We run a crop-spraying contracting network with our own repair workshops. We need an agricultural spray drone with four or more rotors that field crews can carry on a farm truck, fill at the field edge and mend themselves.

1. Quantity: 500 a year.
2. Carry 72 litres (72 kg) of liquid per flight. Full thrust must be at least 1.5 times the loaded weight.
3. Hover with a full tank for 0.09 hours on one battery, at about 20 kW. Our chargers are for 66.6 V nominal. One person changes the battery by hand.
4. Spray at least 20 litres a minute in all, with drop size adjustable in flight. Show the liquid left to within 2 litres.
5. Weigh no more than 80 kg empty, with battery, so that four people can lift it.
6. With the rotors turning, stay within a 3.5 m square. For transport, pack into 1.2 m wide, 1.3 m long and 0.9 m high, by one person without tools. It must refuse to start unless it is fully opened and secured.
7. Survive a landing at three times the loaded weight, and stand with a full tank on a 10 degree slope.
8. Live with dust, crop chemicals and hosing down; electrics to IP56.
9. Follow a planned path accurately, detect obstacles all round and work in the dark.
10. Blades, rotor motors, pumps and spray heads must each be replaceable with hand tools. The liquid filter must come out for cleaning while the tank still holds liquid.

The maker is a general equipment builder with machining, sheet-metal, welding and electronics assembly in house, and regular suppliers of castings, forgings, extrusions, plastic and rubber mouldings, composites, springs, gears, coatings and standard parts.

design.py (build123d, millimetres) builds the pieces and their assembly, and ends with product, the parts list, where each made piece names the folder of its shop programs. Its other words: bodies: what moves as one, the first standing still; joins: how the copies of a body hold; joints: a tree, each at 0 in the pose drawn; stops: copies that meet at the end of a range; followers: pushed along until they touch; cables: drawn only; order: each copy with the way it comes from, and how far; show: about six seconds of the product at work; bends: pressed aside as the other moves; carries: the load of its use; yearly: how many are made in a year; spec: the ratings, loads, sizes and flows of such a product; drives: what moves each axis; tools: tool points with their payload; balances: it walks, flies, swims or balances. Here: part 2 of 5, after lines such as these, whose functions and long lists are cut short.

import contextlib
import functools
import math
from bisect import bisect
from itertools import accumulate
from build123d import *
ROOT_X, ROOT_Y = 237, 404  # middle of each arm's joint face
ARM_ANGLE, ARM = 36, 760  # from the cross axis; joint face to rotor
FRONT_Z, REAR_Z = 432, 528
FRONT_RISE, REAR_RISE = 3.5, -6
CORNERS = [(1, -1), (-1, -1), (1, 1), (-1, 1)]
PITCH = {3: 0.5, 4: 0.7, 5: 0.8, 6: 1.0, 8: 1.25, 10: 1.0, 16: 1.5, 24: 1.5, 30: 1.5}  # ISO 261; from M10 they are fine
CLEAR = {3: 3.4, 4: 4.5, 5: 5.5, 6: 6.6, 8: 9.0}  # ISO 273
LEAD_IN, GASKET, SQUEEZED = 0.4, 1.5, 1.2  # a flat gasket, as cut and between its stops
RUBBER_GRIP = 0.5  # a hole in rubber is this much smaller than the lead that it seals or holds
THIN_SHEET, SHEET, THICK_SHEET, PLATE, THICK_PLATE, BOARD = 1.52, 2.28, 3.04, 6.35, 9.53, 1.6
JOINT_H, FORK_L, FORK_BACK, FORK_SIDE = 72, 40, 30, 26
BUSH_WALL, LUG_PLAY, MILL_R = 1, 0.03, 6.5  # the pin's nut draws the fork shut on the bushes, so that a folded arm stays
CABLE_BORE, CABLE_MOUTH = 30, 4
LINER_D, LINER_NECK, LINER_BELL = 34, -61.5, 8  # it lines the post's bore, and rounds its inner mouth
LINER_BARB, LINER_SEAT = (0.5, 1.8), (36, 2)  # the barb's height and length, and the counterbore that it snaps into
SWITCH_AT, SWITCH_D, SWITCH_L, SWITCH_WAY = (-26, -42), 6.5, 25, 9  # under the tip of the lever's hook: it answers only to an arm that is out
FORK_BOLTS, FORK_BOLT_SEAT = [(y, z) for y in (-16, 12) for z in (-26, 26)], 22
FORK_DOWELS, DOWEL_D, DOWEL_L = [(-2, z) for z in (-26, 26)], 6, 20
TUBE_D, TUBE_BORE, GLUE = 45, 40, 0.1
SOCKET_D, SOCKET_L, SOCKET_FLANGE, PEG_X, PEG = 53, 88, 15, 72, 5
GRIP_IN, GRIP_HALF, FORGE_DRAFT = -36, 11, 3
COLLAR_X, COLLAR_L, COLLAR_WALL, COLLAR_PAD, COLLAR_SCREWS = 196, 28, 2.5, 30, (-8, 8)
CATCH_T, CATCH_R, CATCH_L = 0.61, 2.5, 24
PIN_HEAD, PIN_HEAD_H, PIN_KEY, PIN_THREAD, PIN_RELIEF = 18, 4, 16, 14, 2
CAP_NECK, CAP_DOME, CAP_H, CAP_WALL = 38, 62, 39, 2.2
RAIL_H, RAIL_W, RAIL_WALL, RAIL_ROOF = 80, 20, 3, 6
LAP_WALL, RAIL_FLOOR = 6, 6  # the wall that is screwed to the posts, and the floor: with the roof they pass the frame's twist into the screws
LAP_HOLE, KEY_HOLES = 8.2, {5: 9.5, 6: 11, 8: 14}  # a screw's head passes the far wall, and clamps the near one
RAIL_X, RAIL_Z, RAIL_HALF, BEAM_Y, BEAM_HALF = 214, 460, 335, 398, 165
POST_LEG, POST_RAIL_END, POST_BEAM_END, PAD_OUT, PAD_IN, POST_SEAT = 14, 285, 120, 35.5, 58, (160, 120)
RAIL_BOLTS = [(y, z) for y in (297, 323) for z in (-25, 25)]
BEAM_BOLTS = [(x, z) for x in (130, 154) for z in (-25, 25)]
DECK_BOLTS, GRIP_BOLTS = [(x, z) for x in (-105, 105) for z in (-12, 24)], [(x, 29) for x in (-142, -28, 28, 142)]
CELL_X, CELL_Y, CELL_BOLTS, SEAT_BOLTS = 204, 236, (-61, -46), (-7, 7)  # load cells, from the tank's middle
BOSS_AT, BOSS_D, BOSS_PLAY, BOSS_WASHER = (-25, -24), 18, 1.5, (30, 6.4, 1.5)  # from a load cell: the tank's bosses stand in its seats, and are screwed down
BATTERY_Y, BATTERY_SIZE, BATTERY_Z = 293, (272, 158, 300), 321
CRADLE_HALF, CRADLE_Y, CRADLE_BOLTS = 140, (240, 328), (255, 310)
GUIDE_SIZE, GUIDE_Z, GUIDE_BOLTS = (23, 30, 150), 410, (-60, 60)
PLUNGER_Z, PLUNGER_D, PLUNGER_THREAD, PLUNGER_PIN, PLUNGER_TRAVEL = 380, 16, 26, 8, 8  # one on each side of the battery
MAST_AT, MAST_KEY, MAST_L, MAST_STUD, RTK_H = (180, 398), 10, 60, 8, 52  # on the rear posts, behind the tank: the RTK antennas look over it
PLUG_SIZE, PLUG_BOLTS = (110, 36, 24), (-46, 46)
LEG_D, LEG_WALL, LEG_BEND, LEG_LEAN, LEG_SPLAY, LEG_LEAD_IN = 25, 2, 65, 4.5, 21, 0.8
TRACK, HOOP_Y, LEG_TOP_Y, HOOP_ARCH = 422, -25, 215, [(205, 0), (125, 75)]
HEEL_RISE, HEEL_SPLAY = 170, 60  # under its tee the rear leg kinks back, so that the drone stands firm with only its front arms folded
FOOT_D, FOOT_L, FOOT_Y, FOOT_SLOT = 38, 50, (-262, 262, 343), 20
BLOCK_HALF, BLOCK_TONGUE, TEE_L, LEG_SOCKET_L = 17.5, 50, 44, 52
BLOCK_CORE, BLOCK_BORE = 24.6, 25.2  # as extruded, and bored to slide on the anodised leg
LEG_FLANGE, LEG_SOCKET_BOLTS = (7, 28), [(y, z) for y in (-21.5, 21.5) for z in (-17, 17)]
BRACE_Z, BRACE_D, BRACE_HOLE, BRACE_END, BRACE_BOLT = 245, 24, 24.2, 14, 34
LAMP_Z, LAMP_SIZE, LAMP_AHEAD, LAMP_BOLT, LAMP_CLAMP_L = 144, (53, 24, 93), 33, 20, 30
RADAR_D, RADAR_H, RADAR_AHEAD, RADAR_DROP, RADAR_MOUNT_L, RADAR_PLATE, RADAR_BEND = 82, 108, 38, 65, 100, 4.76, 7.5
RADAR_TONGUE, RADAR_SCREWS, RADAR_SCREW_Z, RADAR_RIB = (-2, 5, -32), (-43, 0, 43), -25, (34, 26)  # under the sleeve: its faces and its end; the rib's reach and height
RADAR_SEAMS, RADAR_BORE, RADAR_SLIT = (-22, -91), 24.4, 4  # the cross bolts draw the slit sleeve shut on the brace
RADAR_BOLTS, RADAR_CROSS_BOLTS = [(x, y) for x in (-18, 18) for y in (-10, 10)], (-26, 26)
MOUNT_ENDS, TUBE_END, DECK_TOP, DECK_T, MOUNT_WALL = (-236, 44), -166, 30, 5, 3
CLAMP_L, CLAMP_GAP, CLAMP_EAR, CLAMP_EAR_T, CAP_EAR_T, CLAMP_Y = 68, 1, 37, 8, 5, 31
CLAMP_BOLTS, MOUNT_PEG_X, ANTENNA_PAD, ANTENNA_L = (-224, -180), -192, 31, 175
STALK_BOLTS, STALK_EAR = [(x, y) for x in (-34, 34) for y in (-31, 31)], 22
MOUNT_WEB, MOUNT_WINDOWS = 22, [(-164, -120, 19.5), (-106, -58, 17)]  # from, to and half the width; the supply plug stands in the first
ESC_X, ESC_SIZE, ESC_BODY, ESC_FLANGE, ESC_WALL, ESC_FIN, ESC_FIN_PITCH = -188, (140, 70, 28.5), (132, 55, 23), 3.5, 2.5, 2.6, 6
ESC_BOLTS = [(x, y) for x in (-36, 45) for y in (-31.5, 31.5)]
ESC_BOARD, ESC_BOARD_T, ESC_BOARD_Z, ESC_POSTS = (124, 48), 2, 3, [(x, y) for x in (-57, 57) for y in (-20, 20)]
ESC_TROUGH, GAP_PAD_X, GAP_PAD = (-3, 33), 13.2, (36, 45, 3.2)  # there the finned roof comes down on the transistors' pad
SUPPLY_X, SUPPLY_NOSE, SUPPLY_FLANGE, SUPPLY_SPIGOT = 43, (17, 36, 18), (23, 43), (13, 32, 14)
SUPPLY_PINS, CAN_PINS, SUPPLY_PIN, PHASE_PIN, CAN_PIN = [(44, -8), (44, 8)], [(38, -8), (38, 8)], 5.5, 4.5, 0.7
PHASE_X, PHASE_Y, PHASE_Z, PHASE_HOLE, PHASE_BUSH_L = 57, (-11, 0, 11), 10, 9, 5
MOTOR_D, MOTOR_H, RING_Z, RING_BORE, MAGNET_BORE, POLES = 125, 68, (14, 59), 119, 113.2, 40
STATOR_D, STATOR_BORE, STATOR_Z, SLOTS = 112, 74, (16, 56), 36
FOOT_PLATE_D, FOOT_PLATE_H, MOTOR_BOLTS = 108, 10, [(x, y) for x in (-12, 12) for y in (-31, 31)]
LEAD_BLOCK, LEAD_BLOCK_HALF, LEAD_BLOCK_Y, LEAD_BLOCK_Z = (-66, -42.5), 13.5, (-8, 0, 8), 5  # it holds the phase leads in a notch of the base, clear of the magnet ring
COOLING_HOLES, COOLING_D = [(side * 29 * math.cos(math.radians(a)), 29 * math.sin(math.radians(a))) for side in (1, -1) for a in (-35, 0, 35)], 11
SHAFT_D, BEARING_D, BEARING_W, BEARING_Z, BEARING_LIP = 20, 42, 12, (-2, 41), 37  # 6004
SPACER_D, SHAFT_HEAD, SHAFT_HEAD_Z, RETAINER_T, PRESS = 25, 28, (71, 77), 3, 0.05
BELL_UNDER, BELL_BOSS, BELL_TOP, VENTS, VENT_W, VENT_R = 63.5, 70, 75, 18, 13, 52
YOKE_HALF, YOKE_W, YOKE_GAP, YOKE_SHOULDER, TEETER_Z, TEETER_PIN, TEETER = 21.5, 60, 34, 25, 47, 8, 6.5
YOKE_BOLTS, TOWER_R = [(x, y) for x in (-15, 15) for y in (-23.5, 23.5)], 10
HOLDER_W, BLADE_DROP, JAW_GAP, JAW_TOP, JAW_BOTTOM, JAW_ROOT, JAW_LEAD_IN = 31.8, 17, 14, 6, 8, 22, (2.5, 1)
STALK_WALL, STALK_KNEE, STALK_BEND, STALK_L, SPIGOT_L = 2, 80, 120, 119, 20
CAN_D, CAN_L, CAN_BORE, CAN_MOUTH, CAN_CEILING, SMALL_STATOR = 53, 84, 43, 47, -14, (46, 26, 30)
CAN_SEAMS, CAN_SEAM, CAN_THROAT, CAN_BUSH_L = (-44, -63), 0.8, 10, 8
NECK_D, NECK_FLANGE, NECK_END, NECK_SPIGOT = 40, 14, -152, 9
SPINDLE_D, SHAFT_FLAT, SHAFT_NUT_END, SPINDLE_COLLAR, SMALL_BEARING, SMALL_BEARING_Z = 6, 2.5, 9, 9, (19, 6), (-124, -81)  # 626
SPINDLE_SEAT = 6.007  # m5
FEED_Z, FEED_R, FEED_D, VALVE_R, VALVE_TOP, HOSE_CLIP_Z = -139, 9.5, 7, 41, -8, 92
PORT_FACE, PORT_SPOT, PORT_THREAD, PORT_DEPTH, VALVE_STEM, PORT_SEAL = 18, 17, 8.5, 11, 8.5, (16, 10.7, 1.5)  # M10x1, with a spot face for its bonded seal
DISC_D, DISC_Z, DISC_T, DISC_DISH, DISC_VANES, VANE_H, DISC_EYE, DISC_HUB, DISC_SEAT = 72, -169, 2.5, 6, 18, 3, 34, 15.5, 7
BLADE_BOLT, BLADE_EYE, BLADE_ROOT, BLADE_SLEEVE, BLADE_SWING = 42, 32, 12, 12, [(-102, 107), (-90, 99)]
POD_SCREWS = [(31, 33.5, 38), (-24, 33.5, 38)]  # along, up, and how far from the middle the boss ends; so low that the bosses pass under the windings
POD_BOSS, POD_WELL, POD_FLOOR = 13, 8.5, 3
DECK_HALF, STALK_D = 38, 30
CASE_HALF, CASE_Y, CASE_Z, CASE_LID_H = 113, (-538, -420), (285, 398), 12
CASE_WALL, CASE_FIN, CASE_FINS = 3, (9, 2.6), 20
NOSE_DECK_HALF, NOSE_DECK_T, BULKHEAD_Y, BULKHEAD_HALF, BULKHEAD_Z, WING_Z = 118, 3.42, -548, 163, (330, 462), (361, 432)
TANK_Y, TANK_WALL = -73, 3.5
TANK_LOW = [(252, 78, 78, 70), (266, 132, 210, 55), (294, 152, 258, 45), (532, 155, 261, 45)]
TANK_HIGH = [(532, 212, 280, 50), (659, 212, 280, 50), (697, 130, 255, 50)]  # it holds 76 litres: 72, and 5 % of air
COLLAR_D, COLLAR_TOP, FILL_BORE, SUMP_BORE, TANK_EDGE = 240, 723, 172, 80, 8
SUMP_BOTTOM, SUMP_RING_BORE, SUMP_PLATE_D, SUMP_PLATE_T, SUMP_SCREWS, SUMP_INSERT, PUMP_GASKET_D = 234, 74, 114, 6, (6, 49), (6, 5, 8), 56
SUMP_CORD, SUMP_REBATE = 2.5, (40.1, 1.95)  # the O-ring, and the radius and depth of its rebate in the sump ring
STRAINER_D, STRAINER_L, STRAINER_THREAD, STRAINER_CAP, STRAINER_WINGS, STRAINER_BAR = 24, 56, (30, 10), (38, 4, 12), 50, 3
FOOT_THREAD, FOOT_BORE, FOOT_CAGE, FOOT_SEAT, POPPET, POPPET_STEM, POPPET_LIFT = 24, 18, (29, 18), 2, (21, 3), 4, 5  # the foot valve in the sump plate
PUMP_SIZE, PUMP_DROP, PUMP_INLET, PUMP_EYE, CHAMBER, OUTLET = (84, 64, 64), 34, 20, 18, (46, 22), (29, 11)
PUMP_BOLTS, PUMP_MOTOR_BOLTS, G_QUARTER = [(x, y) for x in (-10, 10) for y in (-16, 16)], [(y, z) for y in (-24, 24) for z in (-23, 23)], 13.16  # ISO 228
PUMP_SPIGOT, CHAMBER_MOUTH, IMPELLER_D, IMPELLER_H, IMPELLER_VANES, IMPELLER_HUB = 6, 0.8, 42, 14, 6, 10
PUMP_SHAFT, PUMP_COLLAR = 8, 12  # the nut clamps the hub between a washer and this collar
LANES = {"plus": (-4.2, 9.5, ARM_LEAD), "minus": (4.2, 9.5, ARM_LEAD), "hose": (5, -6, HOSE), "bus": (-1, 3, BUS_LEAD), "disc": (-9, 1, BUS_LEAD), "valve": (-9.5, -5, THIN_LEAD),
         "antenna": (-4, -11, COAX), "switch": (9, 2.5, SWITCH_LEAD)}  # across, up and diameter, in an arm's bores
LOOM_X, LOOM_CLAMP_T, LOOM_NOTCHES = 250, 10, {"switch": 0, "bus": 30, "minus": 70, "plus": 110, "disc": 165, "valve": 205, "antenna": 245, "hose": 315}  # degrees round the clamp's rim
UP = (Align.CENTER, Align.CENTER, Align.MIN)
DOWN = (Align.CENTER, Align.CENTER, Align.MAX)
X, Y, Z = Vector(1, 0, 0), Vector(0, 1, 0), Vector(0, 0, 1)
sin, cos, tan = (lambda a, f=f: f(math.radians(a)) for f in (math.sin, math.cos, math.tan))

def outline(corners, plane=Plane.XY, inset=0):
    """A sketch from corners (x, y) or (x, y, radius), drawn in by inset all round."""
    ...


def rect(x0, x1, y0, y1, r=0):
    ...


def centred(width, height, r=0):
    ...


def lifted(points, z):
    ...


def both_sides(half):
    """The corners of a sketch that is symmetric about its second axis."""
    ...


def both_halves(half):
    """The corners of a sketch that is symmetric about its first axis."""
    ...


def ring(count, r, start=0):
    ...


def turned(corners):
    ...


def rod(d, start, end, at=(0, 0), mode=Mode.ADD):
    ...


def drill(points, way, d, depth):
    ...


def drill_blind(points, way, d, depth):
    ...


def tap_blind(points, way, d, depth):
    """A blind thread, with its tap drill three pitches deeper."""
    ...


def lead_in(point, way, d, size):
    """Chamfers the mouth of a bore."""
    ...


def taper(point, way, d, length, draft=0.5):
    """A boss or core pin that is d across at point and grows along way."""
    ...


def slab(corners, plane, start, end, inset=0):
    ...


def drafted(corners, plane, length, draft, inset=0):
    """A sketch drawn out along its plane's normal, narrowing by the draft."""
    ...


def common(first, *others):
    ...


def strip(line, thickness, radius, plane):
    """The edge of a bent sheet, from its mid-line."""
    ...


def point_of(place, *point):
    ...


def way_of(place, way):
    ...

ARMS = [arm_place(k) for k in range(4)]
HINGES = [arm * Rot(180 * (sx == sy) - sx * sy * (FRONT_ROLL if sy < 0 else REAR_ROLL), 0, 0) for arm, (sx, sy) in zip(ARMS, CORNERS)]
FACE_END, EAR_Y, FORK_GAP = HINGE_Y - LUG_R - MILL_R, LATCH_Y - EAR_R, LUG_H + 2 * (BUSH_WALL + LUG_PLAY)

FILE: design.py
def make_hinge_cap():
    """A mushroom: neck, dome, and a well for its screw."""
    neck, dome, w, well = CAP_NECK / 2, CAP_DOME / 2, CAP_WALL, POD_WELL / 2
    with BuildPart() as cap:
        turned([(CLEAR[4] / 2, PIN_HEAD_H), (well + w - 0.3, PIN_HEAD_H), (well + w + 0.3, CAP_H - w), (neck - w - 0.3, CAP_H - w - 1.6), (neck - w + 0.4, 0.5), (neck, 0.5), (neck + 0.6, CAP_H - w - 2.6),
                (dome - w - 2.6, CAP_H - 9, 8), (dome - w, CAP_H - 17), (dome, CAP_H - 17), (dome - 2.8, CAP_H - 7, 10), (neck - 6, CAP_H, 25), (well + 0.4, CAP_H), (well, PIN_HEAD_H + POD_FLOOR), (CLEAR[4] / 2, PIN_HEAD_H + POD_FLOOR)])
    return cap.part


def collar_profile():
    with BuildSketch() as profile:
        Circle(TUBE_D / 2 + GLUE + COLLAR_WALL)
        add(outline(rect(-COLLAR_PAD, -20, -10, 10, 1)))
        Circle(TUBE_D / 2 + GLUE, mode=Mode.SUBTRACT)
    return profile.face()


def make_collar():
    with BuildPart() as collar:
        extrude(Plane.YZ * collar_profile(), COLLAR_L / 2, both=True)
        drill([(x, -COLLAR_PAD, 0) for x in COLLAR_SCREWS], Y, 3, 10)
        drill([(0, -COLLAR_PAD, 0)], Y, SWITCH_D + GLUE, 10)
    return collar.part


CATCH_LINE = [(y, side * z) for side in (1, -1) for y, z in [(EAR_Y - 9, GRIP_HALF + 2.5), (EAR_Y - 3.5, GRIP_HALF - 1.4), (EAR_Y + 4.5, GRIP_HALF + 2.6), (-COLLAR_PAD - CATCH_T / 2, GRIP_HALF + 2.6)][::side]]


def make_catch():
    """A spring clip that closes behind the lever's grip."""
    with BuildPart() as catch:
        extrude(strip(CATCH_LINE, CATCH_T, CATCH_R, Plane.YZ), CATCH_L / 2, both=True)
        drill([(x, -COLLAR_PAD, 0) for x in COLLAR_SCREWS], -Y, CLEAR[3], 2)
        drill([(0, -COLLAR_PAD, 0)], -Y, SWITCH_D + 0.5, 2)
    return catch.part


def make_tube(rear):
    """It serves the right arm, or turned over the left: the hole for the mount's peg sets the rotor's axis"""
    with BuildPart() as tube:
        with BuildSketch(Plane.YZ.offset(SOCKET_FLANGE)):
            Circle(TUBE_D / 2)
            Circle(TUBE_BORE / 2, mode=Mode.SUBTRACT)
        extrude(amount=ARM + TUBE_END - SOCKET_FLANGE)
        drill([(PEG_X, 0, TUBE_D)], -Z, PEG + 0.1, 2 * TUBE_D)
        drill([(COLLAR_X + COLLAR_SCREWS[1], 0, 0)], -Y, 3.1, TUBE_D)  # the longer screw of the catch places its collar
        drill([(COLLAR_X, 0, 0)], -Y, SWITCH_D + 0.5, TUBE_D)
        for up in (way_of(HINGES[k].inverse() * ARMS[k], Z) for k in (2 * rear, 2 * rear + 1)):
            for x, d in [(MOUNT_PEG_X, PEG + 0.1)] + [(ANTENNA_X, 8)] * rear:  # the second is for the antenna's lead
                drill([X * (ARM + x)], -up, d, TUBE_D)
    return tube.part


def loom_seat(name):
    """Where a lead lies in the loom clamp, against the tube's wall."""
    return ring(1, (TUBE_BORE - LANES[name][2]) / 2, LOOM_NOTCHES[name])[0]


def make_loom_clamp():
    """It is clipped on the finished loom and pushed into the tube, which squeezes it on the leads: folding doesn't pull on their ends"""
    with BuildPart() as clamp:
        with BuildSketch():
            Circle(TUBE_BORE / 2 + RUBBER_GRIP)
            for name, turn in LOOM_NOTCHES.items():
                d = LANES[name][2]
                with Locations(loom_seat(name)):
                    SlotCenterPoint((d / 2, 0), (d, 0), d - RUBBER_GRIP, rotation=turn, mode=Mode.SUBTRACT)
        extrude(amount=LOOM_CLAMP_T)
    return clamp.part


# ---------------------------------------------------------------- landing gear

HOOPS = {side: Pos(side * TRACK / 2, HOOP_Y, FOOT_D / 2) * Rot(0, 0, 90 - 90 * side) * Rot(0, -LEG_LEAN, 0) for side in (1, -1)}
LEG_RISE = (RAIL_Z - FOOT_D / 2) / cos(LEG_LEAN)
LEG_SKEW = math.degrees(math.asin(sin(LEG_LEAN) * cos(LEG_SPLAY)))  # between a leg and the side rail's wall
LEG_END = (LEG_TOP_Y - LEG_SOCKET_L / 2 * sin(LEG_SPLAY), LEG_RISE + LEG_SOCKET_L / 2 * cos(LEG_SPLAY))
HEEL_Y = LEG_TOP_Y + (LEG_RISE - HEEL_RISE) * tan(LEG_SPLAY)
HOOP_LINE = [*((-y, z) for y, z in [LEG_END, (LEG_TOP_Y + LEG_RISE * tan(LEG_SPLAY), 0), *HOOP_ARCH]), *HOOP_ARCH[::-1], (HEEL_Y + HEEL_RISE * tan(HEEL_SPLAY), 0), (HEEL_Y, HEEL_RISE), LEG_END]


def leg_place(side, end, z, toward=1):
    """On a leg at the height z: z up along the leg, x outward, or inward with toward = -1."""
    rise = (z - FOOT_D / 2) / cos(LEG_LEAN)
    origin = point_of(HOOPS[side], 0, side * end * (LEG_TOP_Y + (LEG_RISE - rise) * tan(LEG_SPLAY)), rise)
    up = way_of(HOOPS[side], (0, -side * end * sin(LEG_SPLAY), cos(LEG_SPLAY)))
    return Plane(origin, x_dir=(X - up * up.X) * (side * toward), z_dir=up).location


LEG_REACH = RAIL_X - RAIL_W - leg_place(1, 1, RAIL_Z).position.X
LEG_SEAT = Rot(0, LEG_SKEW, 0) * Pos(LEG_REACH, 0, 0)  # where a leg socket lies on the rail; x points into the rail
BRACE_HALF = leg_place(1, 1, BRACE_Z).position.X
BRACE_WAY = Vector(cos(LEG_SKEW), 0, sin(LEG_SKEW))
HOOP_HOLES = [HOOPS[1].inverse() * leg_place(1, end, z) for end in (1, -1) for z in (RAIL_Z, BRACE_Z)]


def make_hoop():
    with BuildPart() as hoop:
        with BuildLine(Plane.YZ) as path:
            FilletPolyline(*HOOP_LINE, radius=LEG_BEND)
        with BuildSketch(Plane(path.line @ 0, z_dir=path.line % 0)):
            Circle(LEG_D / 2)
            Circle(LEG_D / 2 - LEG_WALL, mode=Mode.SUBTRACT)
        sweep(path=path.line)
        chamfer([end.outer_wire().edge() for end in hoop.faces().filter_by(GeomType.PLANE)], LEG_LEAD_IN)
        for place in HOOP_HOLES:
            drill([point_of(place, 0, -LEG_D, 0)], way_of(place, Y), CLEAR[5], 2 * LEG_D)
    return hoop.part


def make_hoop_mirrored():
    with BuildPart() as hoop:
        add(mirror(make_hoop(), Plane.XZ, mode=Mode.PRIVATE))
    return hoop.part


def foot_profile():
    with BuildSketch() as profile:
        Circle(FOOT_D / 2)
        Circle(LEG_D / 2 + 0.05, mode=Mode.SUBTRACT)
        Rectangle(FOOT_SLOT, FOOT_D, align=(Align.CENTER, Align.MIN), mode=Mode.SUBTRACT)
    return profile.face()


def make_foot():
    with BuildPart() as foot:
        extrude(foot_profile(), FOOT_L / 2, both=True)
    return foot.part


def tee_profile():
    with BuildSketch() as profile:
        add(outline(both_halves([(-BLOCK_HALF, BLOCK_HALF, 11), (BLOCK_TONGUE, BLOCK_HALF, 3)])))
        Circle(BLOCK_CORE / 2, mode=Mode.SUBTRACT)
    return profile.face()


def make_tee():
    with BuildPart() as tee:
        extrude(tee_profile(), TEE_L / 2, both=True)
        rod(BLOCK_BORE, -TEE_L, TEE_L, mode=Mode.SUBTRACT)
        drill([BRACE_WAY * 60], -BRACE_WAY, BRACE_HOLE, 60)
        drill([BRACE_WAY * along - Y * BLOCK_HALF for along in (0, BRACE_BOLT)], Y, CLEAR[5], 2 * BLOCK_HALF)
    return tee.part


def leg_socket_profile():
    (back, half), face = LEG_FLANGE, round(LEG_REACH) + 3
    with BuildSketch() as profile:
        add(outline(both_halves([(-BLOCK_HALF, BLOCK_HALF, 11), (back, BLOCK_HALF, 0.5), (back, half, 2), (face, half, 0.5)])))
        Circle(BLOCK_CORE / 2, mode=Mode.SUBTRACT)
    return profile.face()


def make_leg_socket():
    with BuildPart() as socket:
        extrude(leg_socket_profile(), LEG_SOCKET_L / 2, both=True)
        rod(BLOCK_BORE, -LEG_SOCKET_L, LEG_SOCKET_L, mode=Mode.SUBTRACT)
        split(bisect_by=Plane(LEG_SEAT.position, z_dir=way_of(LEG_SEAT, X)), keep=Keep.BOTTOM)
        drill([point_of(LEG_SEAT, 0, y, z) for y, z in LEG_SOCKET_BOLTS], way_of(LEG_SEAT, -X), 6, 14)
        drill([(0, -BLOCK_HALF, 0)], Y, CLEAR[5], 2 * BLOCK_HALF)
    return socket.part


BRACE_HOLES = [((BRACE_BOLT - BRACE_HALF, BRACE_HALF - BRACE_BOLT), Y), (RADAR_CROSS_BOLTS, Vector(0, cos(LEG_SPLAY), sin(LEG_SPLAY)))]


def make_brace():
    with BuildPart() as brace:
        with BuildSketch(Plane.YZ):
            Circle(BRACE_D / 2)
            Circle(BRACE_D / 2 - LEG_WALL, mode=Mode.SUBTRACT)
        extrude(amount=round(BRACE_HALF - BRACE_END), both=True)
        for holes, way in BRACE_HOLES:
            drill([X * x - way * BRACE_D for x in holes], way, CLEAR[5], 2 * BRACE_D)
    return brace.part


def clamp_profile(bore, wall, ear, ear_t, pad=0):
    """Half a ring with two ears, on the side -y."""
    with BuildSketch() as profile:
        Circle(bore / 2 + wall)
        add(outline(rect(-ear, ear, -CLAMP_GAP - ear_t, 5, 1)))
        if pad:
            add(outline(rect(-7, 7, -pad, 0, 1)))
        Circle(bore / 2, mode=Mode.SUBTRACT)
        add(outline(rect(-50, 50, -CLAMP_GAP, 50)), mode=Mode.SUBTRACT)
    return profile.face()


LAMP_CLAMP = (LEG_D, 2.5, LAMP_BOLT + 6, 4)


def make_lamp_clamp():
    with BuildPart() as clamp:
        extrude(clamp_profile(*LAMP_CLAMP), LAMP_CLAMP_L / 2, both=True)
        drill([(side * LAMP_BOLT, 0, 0) for side in (1, -1)], -Y, CLEAR[4], 10)
    return clamp.part


RADAR_MOUNT = [(-16, 16, 9), (-16, -16, 9), (RADAR_TONGUE[0], -16, 0.5), *((y, RADAR_TONGUE[2], 1) for y in RADAR_TONGUE[:2]), (RADAR_TONGUE[1], -16, 2), (16, -16, 9), (16, 16, 9)]
RADAR_BRACKET_LINE = [(RADAR_TONGUE[0] - RADAR_PLATE / 2, -17), (RADAR_TONGUE[0] - RADAR_PLATE / 2, RADAR_PLATE / 2 - RADAR_DROP), (-RADAR_AHEAD - 30, RADAR_PLATE / 2 - RADAR_DROP)]


def radar_mount_profile():
    with BuildSketch() as profile:
        add(outline(RADAR_MOUNT))
        Circle(RADAR_BORE / 2, mode=Mode.SUBTRACT)
    return profile.face()


def make_radar_mount():
    with BuildPart() as mount:
        extrude(Plane.YZ * radar_mount_profile(), RADAR_MOUNT_L / 2, both=True)
        Box(RADAR_MOUNT_L, RADAR_SLIT, RADAR_BORE, align=UP, mode=Mode.SUBTRACT)
        drill([(x, -16, 0) for x in RADAR_CROSS_BOLTS], Y, CLEAR[5], 32)
        drill([(x, RADAR_TONGUE[0], RADAR_SCREW_Z) for x in RADAR_SCREWS], Y, 5, RADAR_TONGUE[1] - RADAR_TONGUE[0])
    return mount.part


def make_radar_bracket():
    with BuildPart() as bracket:
        extrude(strip(RADAR_BRACKET_LINE, RADAR_PLATE, RADAR_BEND, Plane.YZ), RADAR_MOUNT_L / 2 + 1, both=True)
        drill([(x, RADAR_TONGUE[0], RADAR_SCREW_Z) for x in RADAR_SCREWS], -Y, CLEAR[5], RADAR_PLATE)
        drill([(x, y - RADAR_AHEAD, -RADAR_DROP) for x, y in RADAR_BOLTS], Z, CLEAR[5], RADAR_PLATE)
    return bracket.part


def make_radar_rib():
    """Welded into the bracket's corner."""
    reach, high = RADAR_RIB
    with BuildPart() as rib:
        extrude(outline([(-reach, 0), (-RADAR_BEND, 0), (0, RADAR_BEND), (0, high), (-5, high, 2), (-reach, 5, 2)]), THICK_SHEET)
    return rib.part


# ---------------------------------------------------------------- frame

RAILS = {side: Pos(side * RAIL_X, 0, RAIL_Z) * Rot(0, 0, 90 + 90 * side) for side in (1, -1)}
RAIL_TOP = RAIL_Z + RAIL_H / 2
CELLS = {(side, end): Pos(side * CELL_X, TANK_Y + end * CELL_Y, RAIL_TOP) * Rot(0, 0, 90 - 90 * end) for side, end in CORNERS}
CELL_H = TANK_HIGH[0][0] - THICK_PLATE - RAIL_TOP


def rail_profile():
    """Closed, so that it bears the arms' twist. x runs inward from the face that lies on the posts; the roof is thick enough to tap."""
    with BuildSketch() as profile:
        add(outline(rect(0, RAIL_W, -RAIL_H / 2, RAIL_H / 2, 0.5)))
        add(outline(rect(LAP_WALL, RAIL_W - RAIL_WALL, RAIL_FLOOR - RAIL_H / 2, RAIL_H / 2 - RAIL_ROOF, 1.5)), mode=Mode.SUBTRACT)
    return profile.face()


def rail_holes(side):
    """In the outer wall, for the posts; in the inner wall, for the legs; in the roof, for the load cells and the cradle."""
    own = RAILS[side].inverse()
    return ([Vector(0, end * y, z) for end in (1, -1) for y, z in RAIL_BOLTS], [point_of(own * leg_place(side, end, RAIL_Z) * LEG_SEAT, 0, y, z) for end in (1, -1) for y, z in LEG_SOCKET_BOLTS],
            [point_of(own * CELLS[side, end], 0, y, 0) for end in (1, -1) for y in CELL_BOLTS] + [point_of(own, side * CELL_X, y, RAIL_TOP) for y in CRADLE_BOLTS])


def wall_holes(points, way, d, screw, near=LAP_WALL, far=RAIL_WALL):
    """Holes in one wall, and those for the screws' heads in the other: points, way, diameter and the wall's thickness."""
    return [(points, way, d, near), ([Vector(p) + way * RAIL_W for p in points], -way, KEY_HOLES[screw], far)]


def rail_wall_holes(side):
    posts, legs, _ = rail_holes(side)
    return wall_holes(posts, X, LAP_HOLE, 8) + wall_holes(legs, -X, CLEAR[6], 6, RAIL_WALL, LAP_WALL)


def make_rail(side):
    with BuildPart() as rail:
        extrude(Plane.XZ * rail_profile(), RAIL_HALF, both=True)
        for points, way, d, wall in rail_wall_holes(side):
            drill(points, way, d, wall)
        drill(rail_holes(side)[2], -Z, 5, RAIL_ROOF)
    return rail.part


BEAM_HOLES = [(side * x, 0, z) for side in (1, -1) for x, z in BEAM_BOLTS]
BEAM_WALL_HOLES = wall_holes(BEAM_HOLES, Y, LAP_HOLE, 8) + wall_holes([(x, 0, z) for x, z in DECK_BOLTS], Y, CLEAR[5], 5)
GRIP_TAPS = [(x, RAIL_W, z) for x, z in GRIP_BOLTS]


def make_beam():
    with BuildPart() as beam:
        extrude(Plane.YZ * rail_profile(), BEAM_HALF, both=True)
        for points, way, d, wall in BEAM_WALL_HOLES:
            drill(points, way, d, wall)
        drill(GRIP_TAPS, -Y, 5, RAIL_WALL)
    return beam.part


def post_profile(k):
    """About the middle of the arm's joint face: one leg for the beam, the fork's pad, one leg for the rail."""
    x, y = RAIL_X - ROOT_X, BEAM_Y - ROOT_Y
    at_y = lambda y, back: ((-back - y * sin(ARM_ANGLE)) / cos(ARM_ANGLE), y, 3)
    at_x = lambda x, back: (x, (-back - x * cos(ARM_ANGLE)) / sin(ARM_ANGLE), 3)
    corners = [(POST_BEAM_END - ROOT_X, y, 1), at_y(y, PAD_IN), at_x(x, PAD_IN), (x, POST_RAIL_END - ROOT_Y, 1), (x + POST_LEG, POST_RAIL_END - ROOT_Y, 3),
               at_x(x + POST_LEG, PAD_OUT), at_y(y + POST_LEG, PAD_OUT), (POST_BEAM_END - ROOT_X, y + POST_LEG, 3)]
    return [(CORNERS[k][0] * x, CORNERS[k][1] * y, r) for x, y, r in corners]


def post_span(k):
    rail = RAIL_Z - ARMS[k].position.Z
    return min(rail, 0) - RAIL_H / 2, max(rail, 0) + RAIL_H / 2


def post_taps(k):
    (sx, sy), joint = CORNERS[k], ARMS[k].position
    return [([Vector(sx * RAIL_X, sy * y, RAIL_Z + z) - joint for y, z in RAIL_BOLTS], X * sx), ([Vector(sx * x, sy * BEAM_Y, joint.Z + z) - joint for x, z in BEAM_BOLTS], Y * sy)]


def mast_foot(k):
    return Vector(CORNERS[k][0] * MAST_AT[0], MAST_AT[1], ARMS[k].position.Z + post_span(k)[1])


def make_post(k):
    low, high = post_span(k)
    arm, hinge = (Rot(*place[k].orientation) for place in (ARMS, HINGES))
    out = way_of(arm, X)
    with BuildPart() as post:
        extrude(outline(post_profile(k), Plane.XY.offset(low)), high - low)
        add(arm * slab(centred(*POST_SEAT), Plane.YZ, -FORK_L, 0), mode=Mode.SUBTRACT)  # for the fork and the lever's hooks
        drill([point_of(hinge, -FORK_L, 0, 0)], -out, LINER_D, 26)
        drill([point_of(hinge, -FORK_L, 0, 0)], -out, *LINER_SEAT)
        drill([point_of(hinge, -FORK_L, y, z) for y, z in FORK_DOWELS], -out, DOWEL_D - 0.03, 26)
        drill([point_of(hinge, -FORK_L, y, z) for y, z in FORK_BOLTS], -out, 8, 26)
        for points, way in post_taps(k):
            drill(points, way, 8, POST_LEG)
        if CORNERS[k][1] > 0:
            tap_blind([mast_foot(k) - ARMS[k].position], -Z, 6, MAST_STUD + 2)
    return post.part


def make_liner():
    """A bell mouth over which the loom slides. Its barb snaps into the post's counterbore, and the fork is its stop."""
    bore, r, back, (barb, nose) = CABLE_BORE / 2, LINER_D / 2 - 0.05, FORK_L + LINER_NECK, LINER_BARB
    with BuildPart() as liner:
        turned([(bore, 0), (r - 0.3, 0), (r + barb, 0.4 - nose), (r + barb, -nose), (r, -nose), (r, back),
                (bore + LINER_BELL + 1, back), (bore + LINER_BELL + 1, back - LINER_BELL + 2, 0.9), (bore, back - LINER_BELL + 2, LINER_BELL)])
    return liner.part


def make_tank_seat():
    """The tank's shoulder lies on it, with a boss in its hole; its hollow edge clears the tank's corner."""
    _, half, length, r = TANK_LOW[-1]
    ear_x, ear_y = BOSS_AT[0] + BOSS_D - 1, BOSS_AT[1] - BOSS_D + 1
    with BuildPart() as plate:
        with BuildSketch():
            add(outline([(-58, 25, 3), (10, 25, 3), (10, -16, 3), (ear_x, -16, 3), (ear_x, ear_y, 12), (-58, ear_y)]))
            with Locations((-CELL_X, -CELL_Y)):
                add(outline(centred(2 * half, 2 * length, r), inset=-TANK_EDGE - 0.3), mode=Mode.SUBTRACT)
            with Locations(BOSS_AT):
                Circle(BOSS_D / 2 + BOSS_PLAY, mode=Mode.SUBTRACT)
        extrude(amount=THICK_PLATE / 2, both=True)
        drill([(0, y, THICK_PLATE / 2) for y in SEAT_BOLTS], -Z, 5, THICK_PLATE)
    return plate.part


CRADLE_LINE = both_sides([(CRADLE_HALF + THICK_SHEET / 2, BATTERY_Z - THICK_SHEET / 2), (CRADLE_HALF + THICK_SHEET / 2, RAIL_TOP + THICK_SHEET / 2), (RAIL_X, RAIL_TOP + THICK_SHEET / 2)])
CRADLE_LINE = CRADLE_LINE[3:] + CRADLE_LINE[:3]


def make_cradle():
    """It carries the battery, and ties the rails as a third cross member."""
    wall = CRADLE_HALF + THICK_SHEET
    with BuildPart() as cradle:
        extrude(strip(CRADLE_LINE, THICK_SHEET, THICK_SHEET, Plane.XZ.offset(-CRADLE_Y[1])), CRADLE_Y[1] - CRADLE_Y[0], dir=-Y)
        drill([(side * CELL_X, y, RAIL_TOP) for side in (1, -1) for y in CRADLE_BOLTS], Z, CLEAR[5], THICK_SHEET)
        drill([(wall, BATTERY_Y, GUIDE_Z + z) for z in GUIDE_BOLTS], -X, CLEAR[5], 2 * wall)
        drill([(wall, BATTERY_Y, PLUNGER_Z)], -X, PLUNGER_D + 0.5, 2 * wall)
        extrude(outline(rect(CRADLE_Y[0] + 12, BATTERY_Y - 19, GUIDE_Z - 65, GUIDE_Z + 65, 10), Plane.YZ), wall, both=True, mode=Mode.SUBTRACT)
        drill([(x, BATTERY_Y, BATTERY_Z) for x in PLUG_BOLTS], -Z, CLEAR[5], THICK_SHEET)
        extrude(outline(rect(-32, 32, BATTERY_Y - 11, BATTERY_Y + 11, 10), Plane.XY.offset(BATTERY_Z)), -THICK_SHEET, mode=Mode.SUBTRACT)
    return cradle.part


def make_guide():
    with BuildPart() as guide:
        Box(*GUIDE_SIZE)
        drill([(GUIDE_SIZE[0] / 2, 0, z) for z in GUIDE_BOLTS], -X, 5, GUIDE_SIZE[0])
        drill([(GUIDE_SIZE[0] / 2, 0, PLUNGER_Z - GUIDE_Z)], -X, PLUNGER_D, GUIDE_SIZE[0])
    return guide.part


# ---------------------------------------------------------------- motor mount and controller

def mount_profile():
    with BuildSketch() as profile:
        add(outline(both_sides([(DECK_HALF, DECK_TOP, 1), (DECK_HALF, DECK_TOP - DECK_T, 1), (MOUNT_WEB, DECK_TOP - DECK_T, 2.5), (MOUNT_WEB, 10)])))
        Circle(TUBE_D / 2 + MOUNT_WALL)
        add(outline(rect(-CLAMP_EAR, CLAMP_EAR, -5, CLAMP_GAP + CLAMP_EAR_T, 1)))
        Circle(TUBE_D / 2, mode=Mode.SUBTRACT)
        add(outline(rect(-50, 50, -50, CLAMP_GAP)), mode=Mode.SUBTRACT)
    return profile.face()


PILOT_FLOOR = DECK_TOP + BEARING_Z[0] - 0.2
CLAMP_HOLES = [(x, side * CLAMP_Y) for x in CLAMP_BOLTS for side in (1, -1)]

def make_mount():
    (start, end), side = MOUNT_ENDS, TUBE_D / 2 + MOUNT_WALL
    with BuildPart() as mount:
        extrude(Plane.YZ.offset(start) * mount_profile(), end - start, dir=X)
        for x0, x1 in ((start + CLAMP_L, -end), (-STALK_EAR, STALK_EAR)):  # the ears stay only where screws go in
            for y0, y1 in ((side, 60), (-60, -side)):
                extrude(outline(rect(x0, x1, y0, y1, MILL_R)), CLAMP_GAP + CLAMP_EAR_T + 1, mode=Mode.SUBTRACT)
        for x0, x1, half in MOUNT_WINDOWS:
            extrude(outline(rect(x0, x1, -half, half, MILL_R)), DECK_TOP, mode=Mode.SUBTRACT)
        rod(BEARING_LIP, 0, DECK_TOP, mode=Mode.SUBTRACT)
        rod(BEARING_D + 0.05, PILOT_FLOOR, DECK_TOP, mode=Mode.SUBTRACT)  # the lower bearing is the motor's pilot
        drill(lifted(MOTOR_BOLTS, DECK_TOP), -Z, CLEAR[6], DECK_T)
        drill(lifted(COOLING_HOLES[1::3], DECK_TOP), -Z, COOLING_D, DECK_TOP)
        drill([(ESC_X + x, y, DECK_TOP) for x, y in ESC_BOLTS], -Z, 4, DECK_T)
        drill(lifted(CLAMP_HOLES + STALK_BOLTS, CLAMP_GAP), Z, 5, CLAMP_EAR_T)
    return mount.part


MOUNT_CAP = (TUBE_D, MOUNT_WALL, CLAMP_EAR, CAP_EAR_T, ANTENNA_PAD)
ANTENNA_X = MOUNT_ENDS[0] + 10


def make_mount_cap():
    with BuildPart() as cap:
        extrude(Plane.YZ.offset(MOUNT_ENDS[0]) * clamp_profile(*MOUNT_CAP), CLAMP_L, dir=X)
        drill(lifted(CLAMP_HOLES, 0), -Z, CLEAR[5], 10)
        drill([(ANTENNA_X, 0, -ANTENNA_PAD)], Z, 6, 12)
        drill([(MOUNT_PEG_X, 0, -ANTENNA_PAD)], Z, PEG, 12)
    return cap.part


ESC_BOARD_TOP = ESC_BOARD_Z + ESC_BOARD_T


def esc_trough(wall=0):
    """The dip in the roof, whose floor presses the upper gap pad as the plate does the lower one."""
    (start, end), floor = ESC_TROUGH, ESC_BOARD_TOP + ESC_BOARD_Z + ESC_WALL
    return drafted(rect(start, end, -ESC_SIZE[1], ESC_SIZE[1]), Plane.XY.offset(floor - wall), ESC_SIZE[2], -2, -wall)


@functools.cache
def make_esc_case(drilled=True):
    length, width, height = ESC_SIZE
    with BuildPart() as case:
        add([drafted(centred(length, width, 3), Plane.XY, ESC_FLANGE, 2), drafted(centred(*ESC_BODY[:2], 5), Plane.XY, ESC_BODY[2], 2)])
        add(esc_trough(), mode=Mode.SUBTRACT)
        for x in range(-63, 64, ESC_FIN_PITCH):
            by_screw = any(abs(x - bolt) < ESC_FIN_PITCH for bolt, _ in ESC_BOLTS)
            half, foot = (ESC_BODY[1] / 2 - 2, ESC_BODY[2] - 1) if by_screw else (width / 2 - 1, 1)
            add(drafted(rect(x - ESC_FIN / 2, x + ESC_FIN / 2, -half, half), Plane.XY.offset(foot), height - foot, 1))
        add(drafted(centred(*ESC_BODY[:2], 5), Plane.XY, ESC_BODY[2] - ESC_WALL, 2.5, ESC_WALL).cut(esc_trough(ESC_WALL)), mode=Mode.SUBTRACT)
        add([taper((x, y, ESC_BOARD_TOP), Z, 6.5, ESC_BODY[2] - ESC_BOARD_TOP - 1, 1.5) for x, y in ESC_POSTS])
        roof = Plane((0, 0, ESC_BODY[2] - 1), x_dir=X, z_dir=-Z)
        add([drafted(rect(x - 3, x + 3, *sorted((y, math.copysign(ESC_BODY[1] / 2 - 1.5, y)))), roof, ESC_BODY[2] - ESC_BOARD_TOP - 3, 1.5) for x, y in ESC_POSTS])  # webs to the wall
        if drilled:
            tap_blind(lifted(ESC_POSTS, ESC_BOARD_TOP), Z, 3, 7)
            drill(lifted(ESC_BOLTS, 0), Z, CLEAR[4], ESC_FLANGE)
            drill([(length / 2, y, PHASE_Z) for y in PHASE_Y], -X, PHASE_HOLE, 7.6)
    return case.part


def make_esc_plate():
    with BuildPart() as plate:
        with BuildSketch():
            RectangleRounded(ESC_SIZE[0], ESC_SIZE[1] + 2, 3)
            with Locations(*ESC_BOLTS):
                Circle(CLEAR[4] / 2, mode=Mode.SUBTRACT)
            with Locations((SUPPLY_X, 0)):
                RectangleRounded(SUPPLY_NOSE[0] + 0.6, SUPPLY_NOSE[1] + 0.6, 4.3, mode=Mode.SUBTRACT)
        extrude(amount=THIN_SHEET)
    return plate.part


def make_lead_seal():
    """The plate squeezes it against the flange of the supply socket."""
    with BuildPart() as seal:
        with BuildSketch():
            RectangleRounded(*SUPPLY_FLANGE, 7)
            RectangleRounded(*SUPPLY_NOSE[:2], 4, mode=Mode.SUBTRACT)
        extrude(amount=GASKET)
    return seal.part


ESC_PINS = [(x, y, d + 0.2) for pins, d in ((SUPPLY_PINS, SUPPLY_PIN), ([(PHASE_X, y) for y in PHASE_Y], PHASE_PIN), (CAN_PINS, CAN_PIN)) for x, y in pins]


def make_board(size, holes, pins=(), thickness=BOARD):
    with BuildPart() as board:
        with BuildSketch():
            RectangleRounded(*size, 2)
            with Locations(*holes):
                Circle(1.6, mode=Mode.SUBTRACT)
            for x, y, d in pins:
                with Locations((x, y)):
                    Circle(d / 2, mode=Mode.SUBTRACT)
        extrude(amount=thickness)
    return board.part


# ---------------------------------------------------------------- motor

BEARING_TOP = BEARING_Z[1] + BEARING_W
BASE_PROFILE = [(BEARING_D / 2 + LEAD_IN, 0), (FOOT_PLATE_D / 2, 0), (FOOT_PLATE_D / 2, FOOT_PLATE_H), (STATOR_BORE / 2 + 3, FOOT_PLATE_H), (STATOR_BORE / 2 + 3, STATOR_Z[0]), (STATOR_BORE / 2 - 0.02, STATOR_Z[0]),
                (STATOR_BORE / 2 - 0.02, STATOR_Z[1] - 1), (STATOR_BORE / 2 - 1, STATOR_Z[1]), (BEARING_LIP / 2, STATOR_Z[1]), (BEARING_LIP / 2, BEARING_TOP), (BEARING_D / 2 + 0.012, BEARING_TOP), (BEARING_D / 2 + 0.012, LEAD_IN)]
GUARD_TAPS = {side: [(x, side * y, z - DECK_TOP) for x, z, y in POD_SCREWS] for side in (1, -1)}


def make_motor_base():
    with BuildPart() as base:
        turned(BASE_PROFILE)
        Box(200, 2 * DECK_HALF, 200, mode=Mode.INTERSECT)
        extrude(outline(rect(-FOOT_PLATE_D, LEAD_BLOCK[1] + 0.5, -LEAD_BLOCK_HALF - 0.5, LEAD_BLOCK_HALF + 0.5, 8)), FOOT_PLATE_H, mode=Mode.SUBTRACT)
        drill(lifted(COOLING_HOLES, 0), Z, COOLING_D, STATOR_Z[1])
        tap_blind(lifted(MOTOR_BOLTS, 0), Z, 6, 13)
        for side, points in GUARD_TAPS.items():
            tap_blind(points, Y * -side, 4, 9)
    return base.part


BELL_PROFILE = [(SHAFT_D / 2 - PRESS / 2, BELL_UNDER), (MAGNET_BORE / 2, BELL_UNDER), (MAGNET_BORE / 2, RING_Z[1] - 3.5), (RING_BORE / 2 - 0.4, RING_Z[1] - 3.5), (RING_BORE / 2 - 0.02, RING_Z[1] - 3), (RING_BORE / 2 - 0.02, RING_Z[1]),
                (MOTOR_D / 2, RING_Z[1]), (MOTOR_D / 2, MOTOR_H - 1), (MOTOR_D / 2 - 1, MOTOR_H), (VENT_R - 2, MOTOR_H), (BELL_BOSS / 2, BELL_TOP), (SHAFT_HEAD / 2 + 0.2, BELL_TOP), (SHAFT_HEAD / 2 + 0.2, SHAFT_HEAD_Z[0]),
                (SHAFT_D / 2 + LEAD_IN, SHAFT_HEAD_Z[0]), (SHAFT_D / 2 - PRESS / 2, SHAFT_HEAD_Z[0] - LEAD_IN)]


def make_bell():
    with BuildPart() as bell:
        turned(BELL_PROFILE)
        with BuildSketch(Plane.XY.offset(BELL_UNDER - 1)):
            with PolarLocations(VENT_R + 10, VENTS):
                RectangleRounded(20, VENT_W, 3.3)
        extrude(amount=10, mode=Mode.SUBTRACT)
        drill(lifted(YOKE_BOLTS, BELL_TOP), -Z, 5, BELL_TOP - BELL_UNDER)
    return bell.part


def make_shaft():
    r, head, (under, top), end = SHAFT_D / 2, SHAFT_HEAD / 2 - 0.02, SHAFT_HEAD_Z, BEARING_Z[0] + 0.5
    with BuildPart() as shaft:
        turned([(0, top), (head - 0.5, top), (head, top - 0.5), (head, under), (r, under), (r, end + 1), (r - 0.5, end), (0, end)])
        tap_blind([(0, 0, end)], Z, 8, 19)
    return shaft.part


def make_ring(outside, bore, length, edge=0):
    with BuildPart() as ring_:
        rod(outside, 0, length)
        if bore:
            rod(bore, 0, length, mode=Mode.SUBTRACT)
        if edge:
            chamfer(ring_.edges().filter_by(GeomType.CIRCLE), edge)
    return ring_.part


BETWEEN_BEARINGS = BEARING_Z[1] - BEARING_Z[0] - BEARING_W
RINGS = {"Inner spacer": (SPACER_D, SHAFT_D + 0.1, BETWEEN_BEARINGS, 0.3), "Bell spacer": (SPACER_D, SHAFT_D + 0.1, BELL_UNDER - BEARING_TOP, 0.3),
         "Retainer": (SPACER_D, 8.4, RETAINER_T, 0.3), "Blade sleeve": (BLADE_SLEEVE, 8.1, JAW_GAP - 0.2, 0.3), "Disc spacer": (8.4, SPINDLE_D + 0.1, SMALL_BEARING_Z[0] - DISC_Z - DISC_HUB, 0.2)}


def make_outer_spacer():
    """Its web keeps the inner spacer in the middle until the shaft comes."""
    with BuildPart() as spacer:
        add(make_ring(BEARING_D - 0.1, BEARING_LIP, BETWEEN_BEARINGS, 0.3))
        add(Pos(0, 0, BETWEEN_BEARINGS / 2 - 2) * make_ring(BEARING_LIP, SPACER_D + 0.6, 4))
    return spacer.part


# ---------------------------------------------------------------- teetering hub

HOLDER_UNDER = BLADE_DROP + JAW_GAP / 2 + JAW_BOTTOM
YOKE_FLOOR = TEETER_Z - (HOLDER_UNDER + YOKE_HALF * sin(TEETER)) / cos(TEETER)  # the holder tips until it meets the floor's edge
YOKE_PROFILE = both_sides([(YOKE_HALF, 0), (YOKE_HALF, YOKE_SHOULDER, 0.5), (TOWER_R, YOKE_SHOULDER, 0.4), (TOWER_R, TEETER_Z + TOWER_R, TOWER_R)])


def make_yoke():
    with BuildPart() as yoke:
        extrude(outline(YOKE_PROFILE, Plane.XZ), YOKE_W / 2, both=True)
        with Locations((0, 0, YOKE_FLOOR)):
            Box(60, YOKE_GAP, 60, align=UP, mode=Mode.SUBTRACT)
        rod(SHAFT_HEAD + 0.05, 0, YOKE_FLOOR, mode=Mode.SUBTRACT)  # pilot on the shaft's head
        drill(lifted(YOKE_BOLTS, 0), Z, CLEAR[5], YOKE_SHOULDER)
        drill([(0, -YOKE_W / 2, TEETER_Z)], Y, TEETER_PIN, YOKE_W)
    return yoke.part


JAW_UPPER, JAW_LOWER = JAW_GAP / 2 - BLADE_DROP, -JAW_GAP / 2 - BLADE_DROP


def make_holder():
    tip, top, (along, up) = BLADE_BOLT + HOLDER_W / 2, JAW_UPPER + JAW_TOP, JAW_LEAD_IN
    jaws = [(tip, JAW_LOWER - up), (tip - along, JAW_LOWER), (JAW_ROOT, JAW_LOWER, 4.9), (JAW_ROOT, JAW_UPPER, 4.9), (tip - along, JAW_UPPER), (tip, JAW_UPPER + up)]
    with BuildPart() as holder:
        extrude(outline(both_sides([(tip, -HOLDER_UNDER), *jaws, (tip, top), (22, top, 10), (6, TOWER_R, 10)]), Plane.XZ), HOLDER_W / 2, both=True)
        extrude(outline(centred(2 * tip, HOLDER_W, HOLDER_W / 2)), 40, both=True, mode=Mode.INTERSECT)
        drill([(0, -HOLDER_W / 2, 0)], Y, TEETER_PIN + 2 * BUSH_WALL, HOLDER_W)
        drill([(0, -HOLDER_W / 2, -BLADE_DROP - 2)], Y, 14, HOLDER_W)
        drill([(side * BLADE_BOLT, 0, top) for side in (1, -1)], -Z, 8.2, JAW_TOP)
        drill([(side * BLADE_BOLT, 0, JAW_LOWER) for side in (1, -1)], -Z, 8, JAW_BOTTOM)
    return holder.part


# ---------------------------------------------------------------- atomizer

STALK_FOOT = Pos(0, 0, -STALK_KNEE) * Rot(0, REAR_RISE, 0) * Pos(0, 0, -STALK_L)  # the bend brings it upright


def make_stalk():
    with BuildPart() as stalk:
        with BuildLine() as path:
            FilletPolyline((0, 0, 0), (0, 0, -STALK_KNEE), STALK_FOOT.position, radius=STALK_BEND)
        with BuildSketch():
            Circle(STALK_D / 2)
            Circle(STALK_D / 2 - STALK_WALL, mode=Mode.SUBTRACT)
        sweep(path=path.line)
        drill([point_of(STALK_FOOT, 0, -STALK_D, SPIGOT_L / 2)], Y, CLEAR[4], 2 * STALK_D)
    return stalk.part


def make_stalk_plate():
    with BuildPart() as plate:
        with BuildSketch():
            RectangleRounded(2 * MOUNT_ENDS[1], 2 * DECK_HALF + 2, 6)
            Circle(STALK_D / 2 + 0.15, mode=Mode.SUBTRACT)
            with Locations(*STALK_BOLTS):
                Circle(CLEAR[5] / 2, mode=Mode.SUBTRACT)
        extrude(amount=PLATE)
    return plate.part


STATOR_SEAT, CAN_SCREW_Z, SPIGOT_D = -CAN_L + NECK_SPIGOT + 8 + SMALL_STATOR[2], -CAN_L + NECK_SPIGOT / 2, STALK_D - 2 * STALK_WALL - 0.2


def make_can():
    with BuildPart() as can:
        turned([(CAN_THROAT / 2, SPIGOT_L), (SPIGOT_D / 2 - 1, SPIGOT_L), (SPIGOT_D / 2, SPIGOT_L - 1), (SPIGOT_D / 2, 0), (STALK_D / 2 + 3, 0), (CAN_D / 2, -8, 4), (CAN_D / 2, -CAN_L), (CAN_MOUTH / 2 + LEAD_IN, -CAN_L), (CAN_MOUTH / 2, LEAD_IN - CAN_L),
                (CAN_MOUTH / 2, NECK_SPIGOT + 2 - CAN_L), (SMALL_STATOR[0] / 2 + 0.02, NECK_SPIGOT + 3 - CAN_L), (SMALL_STATOR[0] / 2 + 0.02, STATOR_SEAT), (CAN_BORE / 2, STATOR_SEAT), (CAN_BORE / 2, CAN_CEILING), (10, CAN_CEILING), (10, -11), (CAN_THROAT / 2, -CAN_BUSH_L)])
        for z in CAN_SEAMS:
            revolve(outline(rect((CAN_D - CAN_SEAM) / 2, CAN_D, z - CAN_SEAM, z), Plane.XZ), Axis.Z, mode=Mode.SUBTRACT)
        drill([(0, -STALK_D, SPIGOT_L / 2)], Y, 4, 2 * STALK_D)
        drill([(0, -CAN_D, CAN_SCREW_Z)], Y, CLEAR[3], 2 * CAN_D)
    return can.part


NECK_TOP, NECK_PILOT, NECK_BORE = NECK_SPIGOT - CAN_L, CAN_MOUTH / 2 - 0.03, SMALL_BEARING[0] / 2 + 0.012
NECK_PROFILE = [(NECK_BORE + LEAD_IN, NECK_TOP), (NECK_PILOT - LEAD_IN, NECK_TOP), (NECK_PILOT, NECK_TOP - LEAD_IN), (NECK_PILOT, -CAN_L), (CAN_D / 2, -CAN_L), (CAN_D / 2, 2 - CAN_L - NECK_FLANGE),
                (NECK_D / 2, -2 - CAN_L - NECK_FLANGE), (NECK_D / 2, NECK_END + 1), (NECK_D / 2 - 1, NECK_END), (4.5, NECK_END), (4.5, SMALL_BEARING_Z[0] - 1), (NECK_BORE - 2, SMALL_BEARING_Z[0] - 1),
                (NECK_BORE - 2, SMALL_BEARING_Z[0]), (NECK_BORE, SMALL_BEARING_Z[0]), (NECK_BORE, NECK_TOP - LEAD_IN)]


def make_neck(drilled=True):
    with BuildPart() as neck:
        turned(NECK_PROFILE)
        drill([(PORT_FACE, 0, FEED_Z)], X, PORT_SPOT, NECK_D)
        drill([(PORT_FACE, 0, FEED_Z)], -X, 10, PORT_THREAD)
        drill([(PORT_FACE, 0, FEED_Z)], -X, 10 - PITCH[10], PORT_DEPTH)
        if drilled:
            drill_blind([(FEED_R, 0, NECK_END)], Z, FEED_D, FEED_Z - NECK_END)
            for side in (1, -1):
                tap_blind([(0, side * NECK_PILOT, CAN_SCREW_Z)], Y * -side, 3, 7)
    return neck.part


SPINDLE_END, SPINDLE_TOP = DISC_Z - SHAFT_NUT_END, STATOR_SEAT - 10


def make_spindle():
    r, low, high = SPINDLE_SEAT / 2, SMALL_BEARING_Z[0] + SMALL_BEARING[1], SMALL_BEARING_Z[1]
    with BuildPart() as spindle:
        turned([(0, SPINDLE_TOP), (r - 0.5, SPINDLE_TOP), (r, SPINDLE_TOP - 0.5), (r, high), (SPINDLE_COLLAR / 2, high), (SPINDLE_COLLAR / 2, low), (r, low), (r, SPINDLE_END + 0.7), (r - 0.7, SPINDLE_END), (0, SPINDLE_END)])
        add(slab(rect(SHAFT_FLAT, 9, -9, 9), Plane.XY, SPINDLE_END, DISC_Z + DISC_SEAT + 1), mode=Mode.SUBTRACT)
    return spindle.part


def shaft_section(play=0):
    with BuildSketch() as section:
        Circle(SPINDLE_D / 2 + play)
        add(outline(rect(SHAFT_FLAT + play, 9, -9, 9)), mode=Mode.SUBTRACT)
    return section.face()


def make_disc():
    """Liquid falls into the dish between hub and vanes, and is flung out between the vanes."""
    r, flat, rim = DISC_D / 2, 8, DISC_DISH + DISC_T
    under = [(0, 0), (flat, 0), (r - 2, DISC_DISH), (r - 0.05, DISC_DISH)]
    over_middle = Solid.revolve(outline([(x, z + DISC_T / 2) for x, z in under] + [(r, DISC_HUB), (0, DISC_HUB)], Plane.XZ), 360, Axis.Z)
    with BuildPart() as disc:
        turned(under + [(r, rim), (r - 2, rim), (flat, DISC_T), (0, DISC_T)])
        add(taper((0, 0, DISC_HUB), -Z, 10.6, DISC_HUB - 0.5, 1))
        vane = common(drafted(rect(DISC_EYE / 2, r - 1, -0.9, 0.9), Plane.XY.offset(DISC_T), DISC_DISH + VANE_H, 1), over_middle)
        add([Rot(0, 0, a) * vane for a in range(0, 360, 360 // DISC_VANES)])
        extrude(shaft_section(0.05), DISC_SEAT, mode=Mode.SUBTRACT)
        add(taper((0, 0, DISC_SEAT), Z, SPINDLE_D + 0.2, DISC_HUB, 0.8), mode=Mode.SUBTRACT)
    return disc.part


# ---------------------------------------------------------------- tank fittings and pumps

SUMP_PLATE_Z = SUMP_BOTTOM - SUMP_PLATE_T
PUMP_Z = SUMP_PLATE_Z - PUMP_DROP
STRAINER_Z, SUMP_PILOT = PUMP_Z + PUMP_DROP - PUMP_SIZE[2], SUMP_RING_BORE / 2 - 0.3
SUMP_PLATE_PROFILE = [(FOOT_THREAD / 2, 0), (SUMP_PLATE_D / 2, 0), (SUMP_PLATE_D / 2, SUMP_PLATE_T), (SUMP_PILOT, SUMP_PLATE_T), (SUMP_PILOT, SUMP_PLATE_T + 5), (SUMP_PILOT - 1, SUMP_PLATE_T + 6),
                      (SUMP_PILOT - 5, SUMP_PLATE_T + 6), (SUMP_PILOT - 5, SUMP_PLATE_T), (FOOT_THREAD / 2, SUMP_PLATE_T)]


def make_sump_plate():
    with BuildPart() as plate:
        turned(SUMP_PLATE_PROFILE)
        drill(lifted(PUMP_BOLTS, 0), Z, CLEAR[4], SUMP_PLATE_T)
        drill(lifted(ring(*SUMP_SCREWS), 0), Z, CLEAR[5], SUMP_PLATE_T)
    return plate.part


def make_pump_gasket():
    """The screws pass through it, so that it seals their holes too."""
    with BuildPart() as gasket:
        add(make_ring(PUMP_GASKET_D - 3, PUMP_INLET + 2, GASKET))
        drill(lifted(PUMP_BOLTS, 0), Z, CLEAR[4], GASKET)
    return gasket.part


SUMP_RING_H, SUMP_INSERT_HOLE = TANK_LOW[0][0] - SUMP_BOTTOM, 12


def make_sump_ring():
    """It is spin welded under the tank, and no screw reaches the liquid. The plate is screwed hard against the inserts, so that only the O-ring's push draws on them."""
    bore, pilot, rim, top, (rebate, deep) = SUMP_RING_BORE / 2, SUMP_BORE / 2 - 0.2, SUMP_PLATE_D / 2, SUMP_RING_H + TANK_WALL, SUMP_REBATE
    with BuildPart() as ring_:
        turned([(bore, deep), (rebate, deep), (rebate, 0), (rim, 0), (rim, SUMP_RING_H), (pilot, SUMP_RING_H), (pilot, top - 1), (pilot - 1, top), (bore, top)])
        drill_blind(lifted(ring(*SUMP_SCREWS), 0), Z, SUMP_INSERT[0], SUMP_INSERT_HOLE)
    return ring_.part


def make_pump_body():
    """The sump feeds the strainer's bore, and this the eyes of two impellers; each chamber has a tangential outlet at its top, which also lets the air out."""
    length, width, height = PUMP_SIZE
    with BuildPart() as body:
        with Locations((0, 0, PUMP_DROP)):
            Box(length, width, height, align=DOWN)
        drill([(-length / 2, 0, 0)], X, PUMP_EYE, length)
        drill([(0, 0, PUMP_DROP)], -Z, PUMP_INLET, PUMP_DROP)
        drill([(0, 0, PUMP_DROP - height)], Z, STRAINER_THREAD[0] - PITCH[STRAINER_THREAD[0]], STRAINER_L)
        drill([(0, 0, PUMP_DROP - height)], Z, STRAINER_THREAD[0], STRAINER_THREAD[1] + 3)
        drill([(0, 0, PUMP_DROP)], -Z, PUMP_GASKET_D, SQUEEZED)
        tap_blind(lifted(PUMP_BOLTS, PUMP_DROP - SQUEEZED), -Z, 4, 11)
        for side in (1, -1):
            drill([(side * length / 2, 0, 0)], X * -side, *CHAMBER)
            lead_in((side * length / 2, 0, 0), X * -side, CHAMBER[0], CHAMBER_MOUTH)
            drill([(side * OUTLET[0], width / 2, OUTLET[1])], -Y, G_QUARTER, 19)
            tap_blind([(side * length / 2, y, z) for y, z in PUMP_MOTOR_BOLTS], X * -side, 4, 11)
    return body.part


def make_impeller():
    with BuildPart() as impeller:
        Cone(IMPELLER_D / 2 - 0.1, IMPELLER_D / 2, 2.5, align=UP)
        add(taper((0, 0, IMPELLER_HUB), -Z, PUMP_COLLAR, 9, 1))
        for a in range(0, 360, 360 // IMPELLER_VANES):  # straight, so that it serves both ways round
            add(Rot(0, 0, a) * drafted(rect(PUMP_EYE / 2 - 1, IMPELLER_D / 2 - 0.5, -1.2, 1.2), Plane.XY.offset(2.5), IMPELLER_H - 2.5, 1))
        extrude(shaft_section(0.05), IMPELLER_HUB, mode=Mode.SUBTRACT)
    return impeller.part


# ---------------------------------------------------------------- inside the nose

CASE_FRONT, DECK_Z, BEAM_TOP = CASE_Y[0] + CASE_FIN[0], CASE_Z[1] + NOSE_DECK_T, FRONT_Z + RAIL_H / 2
